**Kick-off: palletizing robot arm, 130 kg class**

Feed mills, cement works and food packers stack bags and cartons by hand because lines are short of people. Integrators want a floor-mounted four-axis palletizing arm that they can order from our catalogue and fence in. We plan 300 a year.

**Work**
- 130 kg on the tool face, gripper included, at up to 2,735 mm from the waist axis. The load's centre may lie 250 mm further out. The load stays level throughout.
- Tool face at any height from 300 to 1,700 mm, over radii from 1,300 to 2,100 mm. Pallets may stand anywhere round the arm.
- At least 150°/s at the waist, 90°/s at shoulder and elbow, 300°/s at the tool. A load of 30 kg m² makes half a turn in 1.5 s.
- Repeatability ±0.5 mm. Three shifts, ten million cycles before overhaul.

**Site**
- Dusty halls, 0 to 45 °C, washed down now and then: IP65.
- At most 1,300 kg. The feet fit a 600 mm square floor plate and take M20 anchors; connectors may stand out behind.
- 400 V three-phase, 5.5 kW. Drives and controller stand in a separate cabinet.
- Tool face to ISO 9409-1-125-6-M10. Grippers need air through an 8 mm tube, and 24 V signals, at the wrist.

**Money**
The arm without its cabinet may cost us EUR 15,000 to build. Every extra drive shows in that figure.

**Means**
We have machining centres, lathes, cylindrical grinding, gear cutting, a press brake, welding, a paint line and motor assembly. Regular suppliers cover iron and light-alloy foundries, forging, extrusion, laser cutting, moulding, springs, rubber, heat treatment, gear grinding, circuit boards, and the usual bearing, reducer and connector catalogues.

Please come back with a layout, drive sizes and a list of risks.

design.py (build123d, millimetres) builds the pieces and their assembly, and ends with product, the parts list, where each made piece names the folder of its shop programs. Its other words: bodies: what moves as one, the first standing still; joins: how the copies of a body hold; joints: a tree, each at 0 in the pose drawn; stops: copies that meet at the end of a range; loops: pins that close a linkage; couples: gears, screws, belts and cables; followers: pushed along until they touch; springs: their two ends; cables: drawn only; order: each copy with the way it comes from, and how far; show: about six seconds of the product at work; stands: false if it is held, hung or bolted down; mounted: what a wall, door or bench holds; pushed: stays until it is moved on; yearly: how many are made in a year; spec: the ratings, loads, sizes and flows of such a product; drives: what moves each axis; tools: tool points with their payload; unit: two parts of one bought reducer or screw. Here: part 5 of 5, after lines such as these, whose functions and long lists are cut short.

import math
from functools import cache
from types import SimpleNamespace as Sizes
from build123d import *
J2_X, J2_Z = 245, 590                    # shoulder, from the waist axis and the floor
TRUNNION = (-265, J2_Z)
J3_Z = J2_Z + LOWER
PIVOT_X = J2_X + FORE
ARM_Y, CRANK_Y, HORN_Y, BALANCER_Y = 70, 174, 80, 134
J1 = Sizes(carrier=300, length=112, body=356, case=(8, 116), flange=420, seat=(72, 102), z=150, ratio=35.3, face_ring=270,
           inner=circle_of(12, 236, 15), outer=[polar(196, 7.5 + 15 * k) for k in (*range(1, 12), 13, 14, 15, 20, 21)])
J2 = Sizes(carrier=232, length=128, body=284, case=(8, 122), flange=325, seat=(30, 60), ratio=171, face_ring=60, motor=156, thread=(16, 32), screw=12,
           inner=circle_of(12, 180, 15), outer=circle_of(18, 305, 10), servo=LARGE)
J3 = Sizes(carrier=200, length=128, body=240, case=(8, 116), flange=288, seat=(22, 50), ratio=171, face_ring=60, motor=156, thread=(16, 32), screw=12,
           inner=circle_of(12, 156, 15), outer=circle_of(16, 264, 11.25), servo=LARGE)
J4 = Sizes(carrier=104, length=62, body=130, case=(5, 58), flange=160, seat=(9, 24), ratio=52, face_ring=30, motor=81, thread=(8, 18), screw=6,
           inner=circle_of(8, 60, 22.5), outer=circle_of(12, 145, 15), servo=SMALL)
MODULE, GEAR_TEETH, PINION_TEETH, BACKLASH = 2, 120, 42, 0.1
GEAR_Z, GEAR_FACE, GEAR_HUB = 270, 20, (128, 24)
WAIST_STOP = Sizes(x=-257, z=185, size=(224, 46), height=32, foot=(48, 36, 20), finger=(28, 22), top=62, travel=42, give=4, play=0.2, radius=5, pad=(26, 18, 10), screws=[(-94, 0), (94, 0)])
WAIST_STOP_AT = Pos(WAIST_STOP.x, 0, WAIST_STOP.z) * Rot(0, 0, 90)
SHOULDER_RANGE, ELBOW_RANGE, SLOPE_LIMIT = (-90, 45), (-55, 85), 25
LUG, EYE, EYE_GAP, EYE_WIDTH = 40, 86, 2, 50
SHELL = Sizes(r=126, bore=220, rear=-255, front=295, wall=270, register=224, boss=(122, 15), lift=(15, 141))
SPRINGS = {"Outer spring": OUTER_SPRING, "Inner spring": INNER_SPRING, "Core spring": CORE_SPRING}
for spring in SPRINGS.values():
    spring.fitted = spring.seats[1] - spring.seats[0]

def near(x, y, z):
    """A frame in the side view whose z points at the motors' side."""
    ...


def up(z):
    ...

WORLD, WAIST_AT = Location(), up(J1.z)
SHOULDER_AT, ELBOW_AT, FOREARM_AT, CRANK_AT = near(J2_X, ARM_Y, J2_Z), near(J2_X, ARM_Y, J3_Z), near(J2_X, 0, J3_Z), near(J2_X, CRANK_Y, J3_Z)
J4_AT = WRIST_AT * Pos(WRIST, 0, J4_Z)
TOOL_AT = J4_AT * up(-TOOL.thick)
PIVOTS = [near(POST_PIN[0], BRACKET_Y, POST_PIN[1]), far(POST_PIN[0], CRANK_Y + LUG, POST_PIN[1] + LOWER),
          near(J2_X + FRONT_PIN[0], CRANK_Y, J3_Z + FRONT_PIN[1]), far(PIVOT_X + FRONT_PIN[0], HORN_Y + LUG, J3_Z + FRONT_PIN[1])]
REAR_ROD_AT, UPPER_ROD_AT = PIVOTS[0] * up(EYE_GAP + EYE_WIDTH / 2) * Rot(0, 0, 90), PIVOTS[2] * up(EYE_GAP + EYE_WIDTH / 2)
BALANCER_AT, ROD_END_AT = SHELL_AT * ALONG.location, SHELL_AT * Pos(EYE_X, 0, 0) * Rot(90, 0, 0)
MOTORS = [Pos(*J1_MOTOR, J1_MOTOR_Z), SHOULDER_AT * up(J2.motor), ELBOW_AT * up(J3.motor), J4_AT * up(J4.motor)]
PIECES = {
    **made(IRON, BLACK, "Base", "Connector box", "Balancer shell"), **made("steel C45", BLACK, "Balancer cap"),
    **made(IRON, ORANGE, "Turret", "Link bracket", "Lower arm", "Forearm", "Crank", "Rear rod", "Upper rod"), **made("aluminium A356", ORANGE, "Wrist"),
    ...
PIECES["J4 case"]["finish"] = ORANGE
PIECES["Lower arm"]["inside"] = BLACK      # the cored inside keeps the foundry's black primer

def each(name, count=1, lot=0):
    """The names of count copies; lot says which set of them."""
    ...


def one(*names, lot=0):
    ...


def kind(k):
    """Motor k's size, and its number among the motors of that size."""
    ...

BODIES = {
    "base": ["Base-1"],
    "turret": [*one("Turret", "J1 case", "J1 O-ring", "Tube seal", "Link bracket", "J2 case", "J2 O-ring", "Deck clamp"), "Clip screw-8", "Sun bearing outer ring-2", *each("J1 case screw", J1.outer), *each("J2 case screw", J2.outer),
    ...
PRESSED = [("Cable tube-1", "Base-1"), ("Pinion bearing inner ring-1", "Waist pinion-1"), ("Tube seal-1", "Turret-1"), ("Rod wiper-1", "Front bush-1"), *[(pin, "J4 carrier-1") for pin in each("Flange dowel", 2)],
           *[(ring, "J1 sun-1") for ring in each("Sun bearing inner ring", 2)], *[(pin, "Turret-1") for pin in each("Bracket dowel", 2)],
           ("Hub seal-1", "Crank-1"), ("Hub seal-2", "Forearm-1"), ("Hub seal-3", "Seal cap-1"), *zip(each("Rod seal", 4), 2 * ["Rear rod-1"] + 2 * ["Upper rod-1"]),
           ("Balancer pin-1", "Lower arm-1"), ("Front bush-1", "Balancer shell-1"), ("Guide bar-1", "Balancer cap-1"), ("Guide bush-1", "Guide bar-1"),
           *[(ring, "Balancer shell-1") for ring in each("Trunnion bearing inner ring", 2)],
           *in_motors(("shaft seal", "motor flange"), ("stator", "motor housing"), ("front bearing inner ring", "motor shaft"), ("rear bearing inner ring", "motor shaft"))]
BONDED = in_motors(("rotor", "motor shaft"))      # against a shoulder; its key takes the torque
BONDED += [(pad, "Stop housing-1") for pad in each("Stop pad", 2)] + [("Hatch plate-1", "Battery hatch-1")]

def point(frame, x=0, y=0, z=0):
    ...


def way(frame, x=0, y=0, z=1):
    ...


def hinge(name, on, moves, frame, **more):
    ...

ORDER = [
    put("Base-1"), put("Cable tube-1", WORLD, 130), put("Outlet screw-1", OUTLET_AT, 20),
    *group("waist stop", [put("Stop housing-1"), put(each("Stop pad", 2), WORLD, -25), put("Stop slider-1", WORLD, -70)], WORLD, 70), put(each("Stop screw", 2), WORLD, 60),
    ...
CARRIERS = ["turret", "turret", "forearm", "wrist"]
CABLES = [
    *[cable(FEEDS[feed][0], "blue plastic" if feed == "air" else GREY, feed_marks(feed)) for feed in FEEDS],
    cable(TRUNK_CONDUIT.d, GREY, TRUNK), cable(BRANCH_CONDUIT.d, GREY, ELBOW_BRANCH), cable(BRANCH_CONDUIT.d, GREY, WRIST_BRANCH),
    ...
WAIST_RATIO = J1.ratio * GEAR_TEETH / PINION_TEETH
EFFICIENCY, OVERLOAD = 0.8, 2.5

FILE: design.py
# Each axis: N m at the joint, which is what the motor gives or the reducer bears, whichever is less; degrees a second.
AXES = [(axis, round(min(EFFICIENCY * ratio * motor, reducer_rated), -1), speed)
        for axis, ratio, motor, reducer_rated, speed in (("J1", WAIST_RATIO, 30, 3100, 178), ("J2", J2.ratio, 30, 4900, 112), ("J3", J3.ratio, 30, 3100, 105), ("J4", J4.ratio, 7, 410, 340))]

product = {
    "name": "Four-axis palletizing robot, 130 kg",
    "yearly": 300,
    "pieces": PIECES,
    "bodies": BODIES,
    # Stators are shrunk in and rotors bonded; the faces of the bearing caps and of the motors' housings are sealed with liquid gasket
    "joins": [[a, b, "press"] for a, b in PRESSED] + [[a, b, "glue"] for a, b in BONDED] + [["Tube liner-1", "Cable tube-1", "snap"]],

    # Stops stand just past both ends of J1 and J2, the lower end of J3, and the upper end of J2 + J3, the forearm's slope; the other limits are the controller's.
    # Neither joint latches the other: the controller keeps that slope between -105 and 25 degrees
    "joints": [hinge("J1", "base", "turret", WAIST_AT, range=[-180, 180]),
               hinge("J2", "turret", "lower arm", SHOULDER_AT, range=list(SHOULDER_RANGE), after={"J3": -20}),
               hinge("J3", "lower arm", "forearm", ELBOW_AT, range=list(ELBOW_RANGE), after={"J2": -60}),
               hinge("wrist pivot", "forearm", "wrist", near(PIVOT_X, 0, J3_Z)),
               hinge("J4", "wrist", "flange", J4_AT, range=[-360, 360]),
               hinge("crank pivot", "lower arm", "crank", CRANK_AT),
               hinge("rear rod pivot", "turret", "rear rod", REAR_ROD_AT),
               hinge("upper rod pivot", "crank", "upper rod", UPPER_ROD_AT),
               hinge("trunnions", "turret", "balancer", near(TRUNNION[0], BALANCER_Y, J2_Z)),
               {"name": "balancer stroke", "type": "slide", "on": "balancer", "moves": "pull rod", "at": point(BALANCER_AT, z=SHELL.front), "axis": way(BALANCER_AT)},
               {"name": "waist stop", "type": "slide", "on": "base", "moves": "stop slider", "at": point(WAIST_STOP_AT), "axis": way(WAIST_STOP_AT, 1, 0, 0), "range": [-WAIST_STOP.travel, WAIST_STOP.travel]},
               hinge("centre gear", "turret", "centre gear", up(GEAR_Z)),
               *[hinge(f"J{k + 1} rotor", on, f"J{k + 1} rotor", MOTORS[k]) for k, on in enumerate(CARRIERS)]],
    "stops": [{"joint": "waist stop", "at": side * WAIST_STOP.travel, "between": ["Stop slider-1", pad]} for side, pad in zip((-1, 1), each("Stop pad", 2))],
    "followers": [{"joint": "waist stop", "between": ["Stop slider-1", "Stop dog-1"], "pushed": True}],
    "loops": [{"between": [rod, other], "at": point(at, z=EYE_GAP + EYE_WIDTH / 2), "axis": way(at)} for rod, other, at in (("rear rod", "crank", PIVOTS[1]), ("upper rod", "wrist", PIVOTS[3]))]
             + [{"between": ["pull rod", "lower arm"], "at": point(ROD_END_AT), "axis": way(ROD_END_AT)}],
    "couples": [{"follows": "centre gear", "drive": "J1", "ratio": J1.ratio, "between": ["J1 sun-1", "J1 carrier-1"], "unit": True},
                {"follows": "J1 rotor", "drive": "centre gear", "ratio": -GEAR_TEETH / PINION_TEETH, "between": ["Waist pinion-1", "Centre gear-1"]},
                *[{"follows": f"{axis} rotor", "drive": axis, "ratio": ratio, "between": [f"{axis} input gear-1", f"{axis} carrier-1"], "unit": True} for axis, ratio in (("J2", J2.ratio), ("J3", -J3.ratio), ("J4", J4.ratio))]],
    "springs": [{"copy": f"{name}-1", "from": ["balancer", point(BALANCER_AT, z=s.seats[1])], "to": ["pull rod", point(BALANCER_AT, z=s.seats[0])]} for name, s in SPRINGS.items()],
    "drives": [{"joint": axis, "by": one(f"{kind(k)[0]} stator", f"{kind(k)[0]} rotor", lot=kind(k)[1]), "rated": torque, "peak": OVERLOAD * torque, "speed": speed, "brake": True}
               for k, (axis, torque, speed) in enumerate(AXES)],
    "tools": [{"on": "Tool flange-1", "at": point(TOOL_AT), "payload_kg": 130}],
    "cables": CABLES,
    # Turret and arms are lowered onto their reducers over two guide studs.
    # The balancer's springs are compressed in a press, and two jacking screws hold its piston until the eye is pinned
    "order": ORDER,
    # One palletizing cycle: down to the conveyor, lift, swing over the pallet, turn the load, set it down, and back.
    "show": [{"move": {"J1": -50, "J2": -35, "J3": -10, "J4": 0}, "seconds": 1.2}, {"move": {"J1": -50, "J2": -5, "J3": 10, "J4": 0}, "seconds": 0.9},
             {"move": {"J1": 55, "J2": -25, "J3": 25, "J4": 180}, "seconds": 1.4}, {"move": {"J1": 55, "J2": -60, "J3": 15, "J4": 180}, "seconds": 1},
             {"move": {"J1": 30, "J2": 15, "J3": -20, "J4": 90}, "seconds": 1.2}, {"move": {"J1": 0, "J2": 0, "J3": 0, "J4": 0}, "seconds": 0.8}],
    "stands": False,
    "mounted": ["Base-1"],      # anchored to the floor, inside a fence
    "spec": {"grams": 1160000, "volts": 400, "watts": 5500, "ip": 65, "mates": [["Tool flange-1", "PCD 125"]],
             "loads": [{"on": "Tool flange-1", "newtons": 1275, "way": [0, 0, -1], "at": point(TOOL_AT)}]},
}
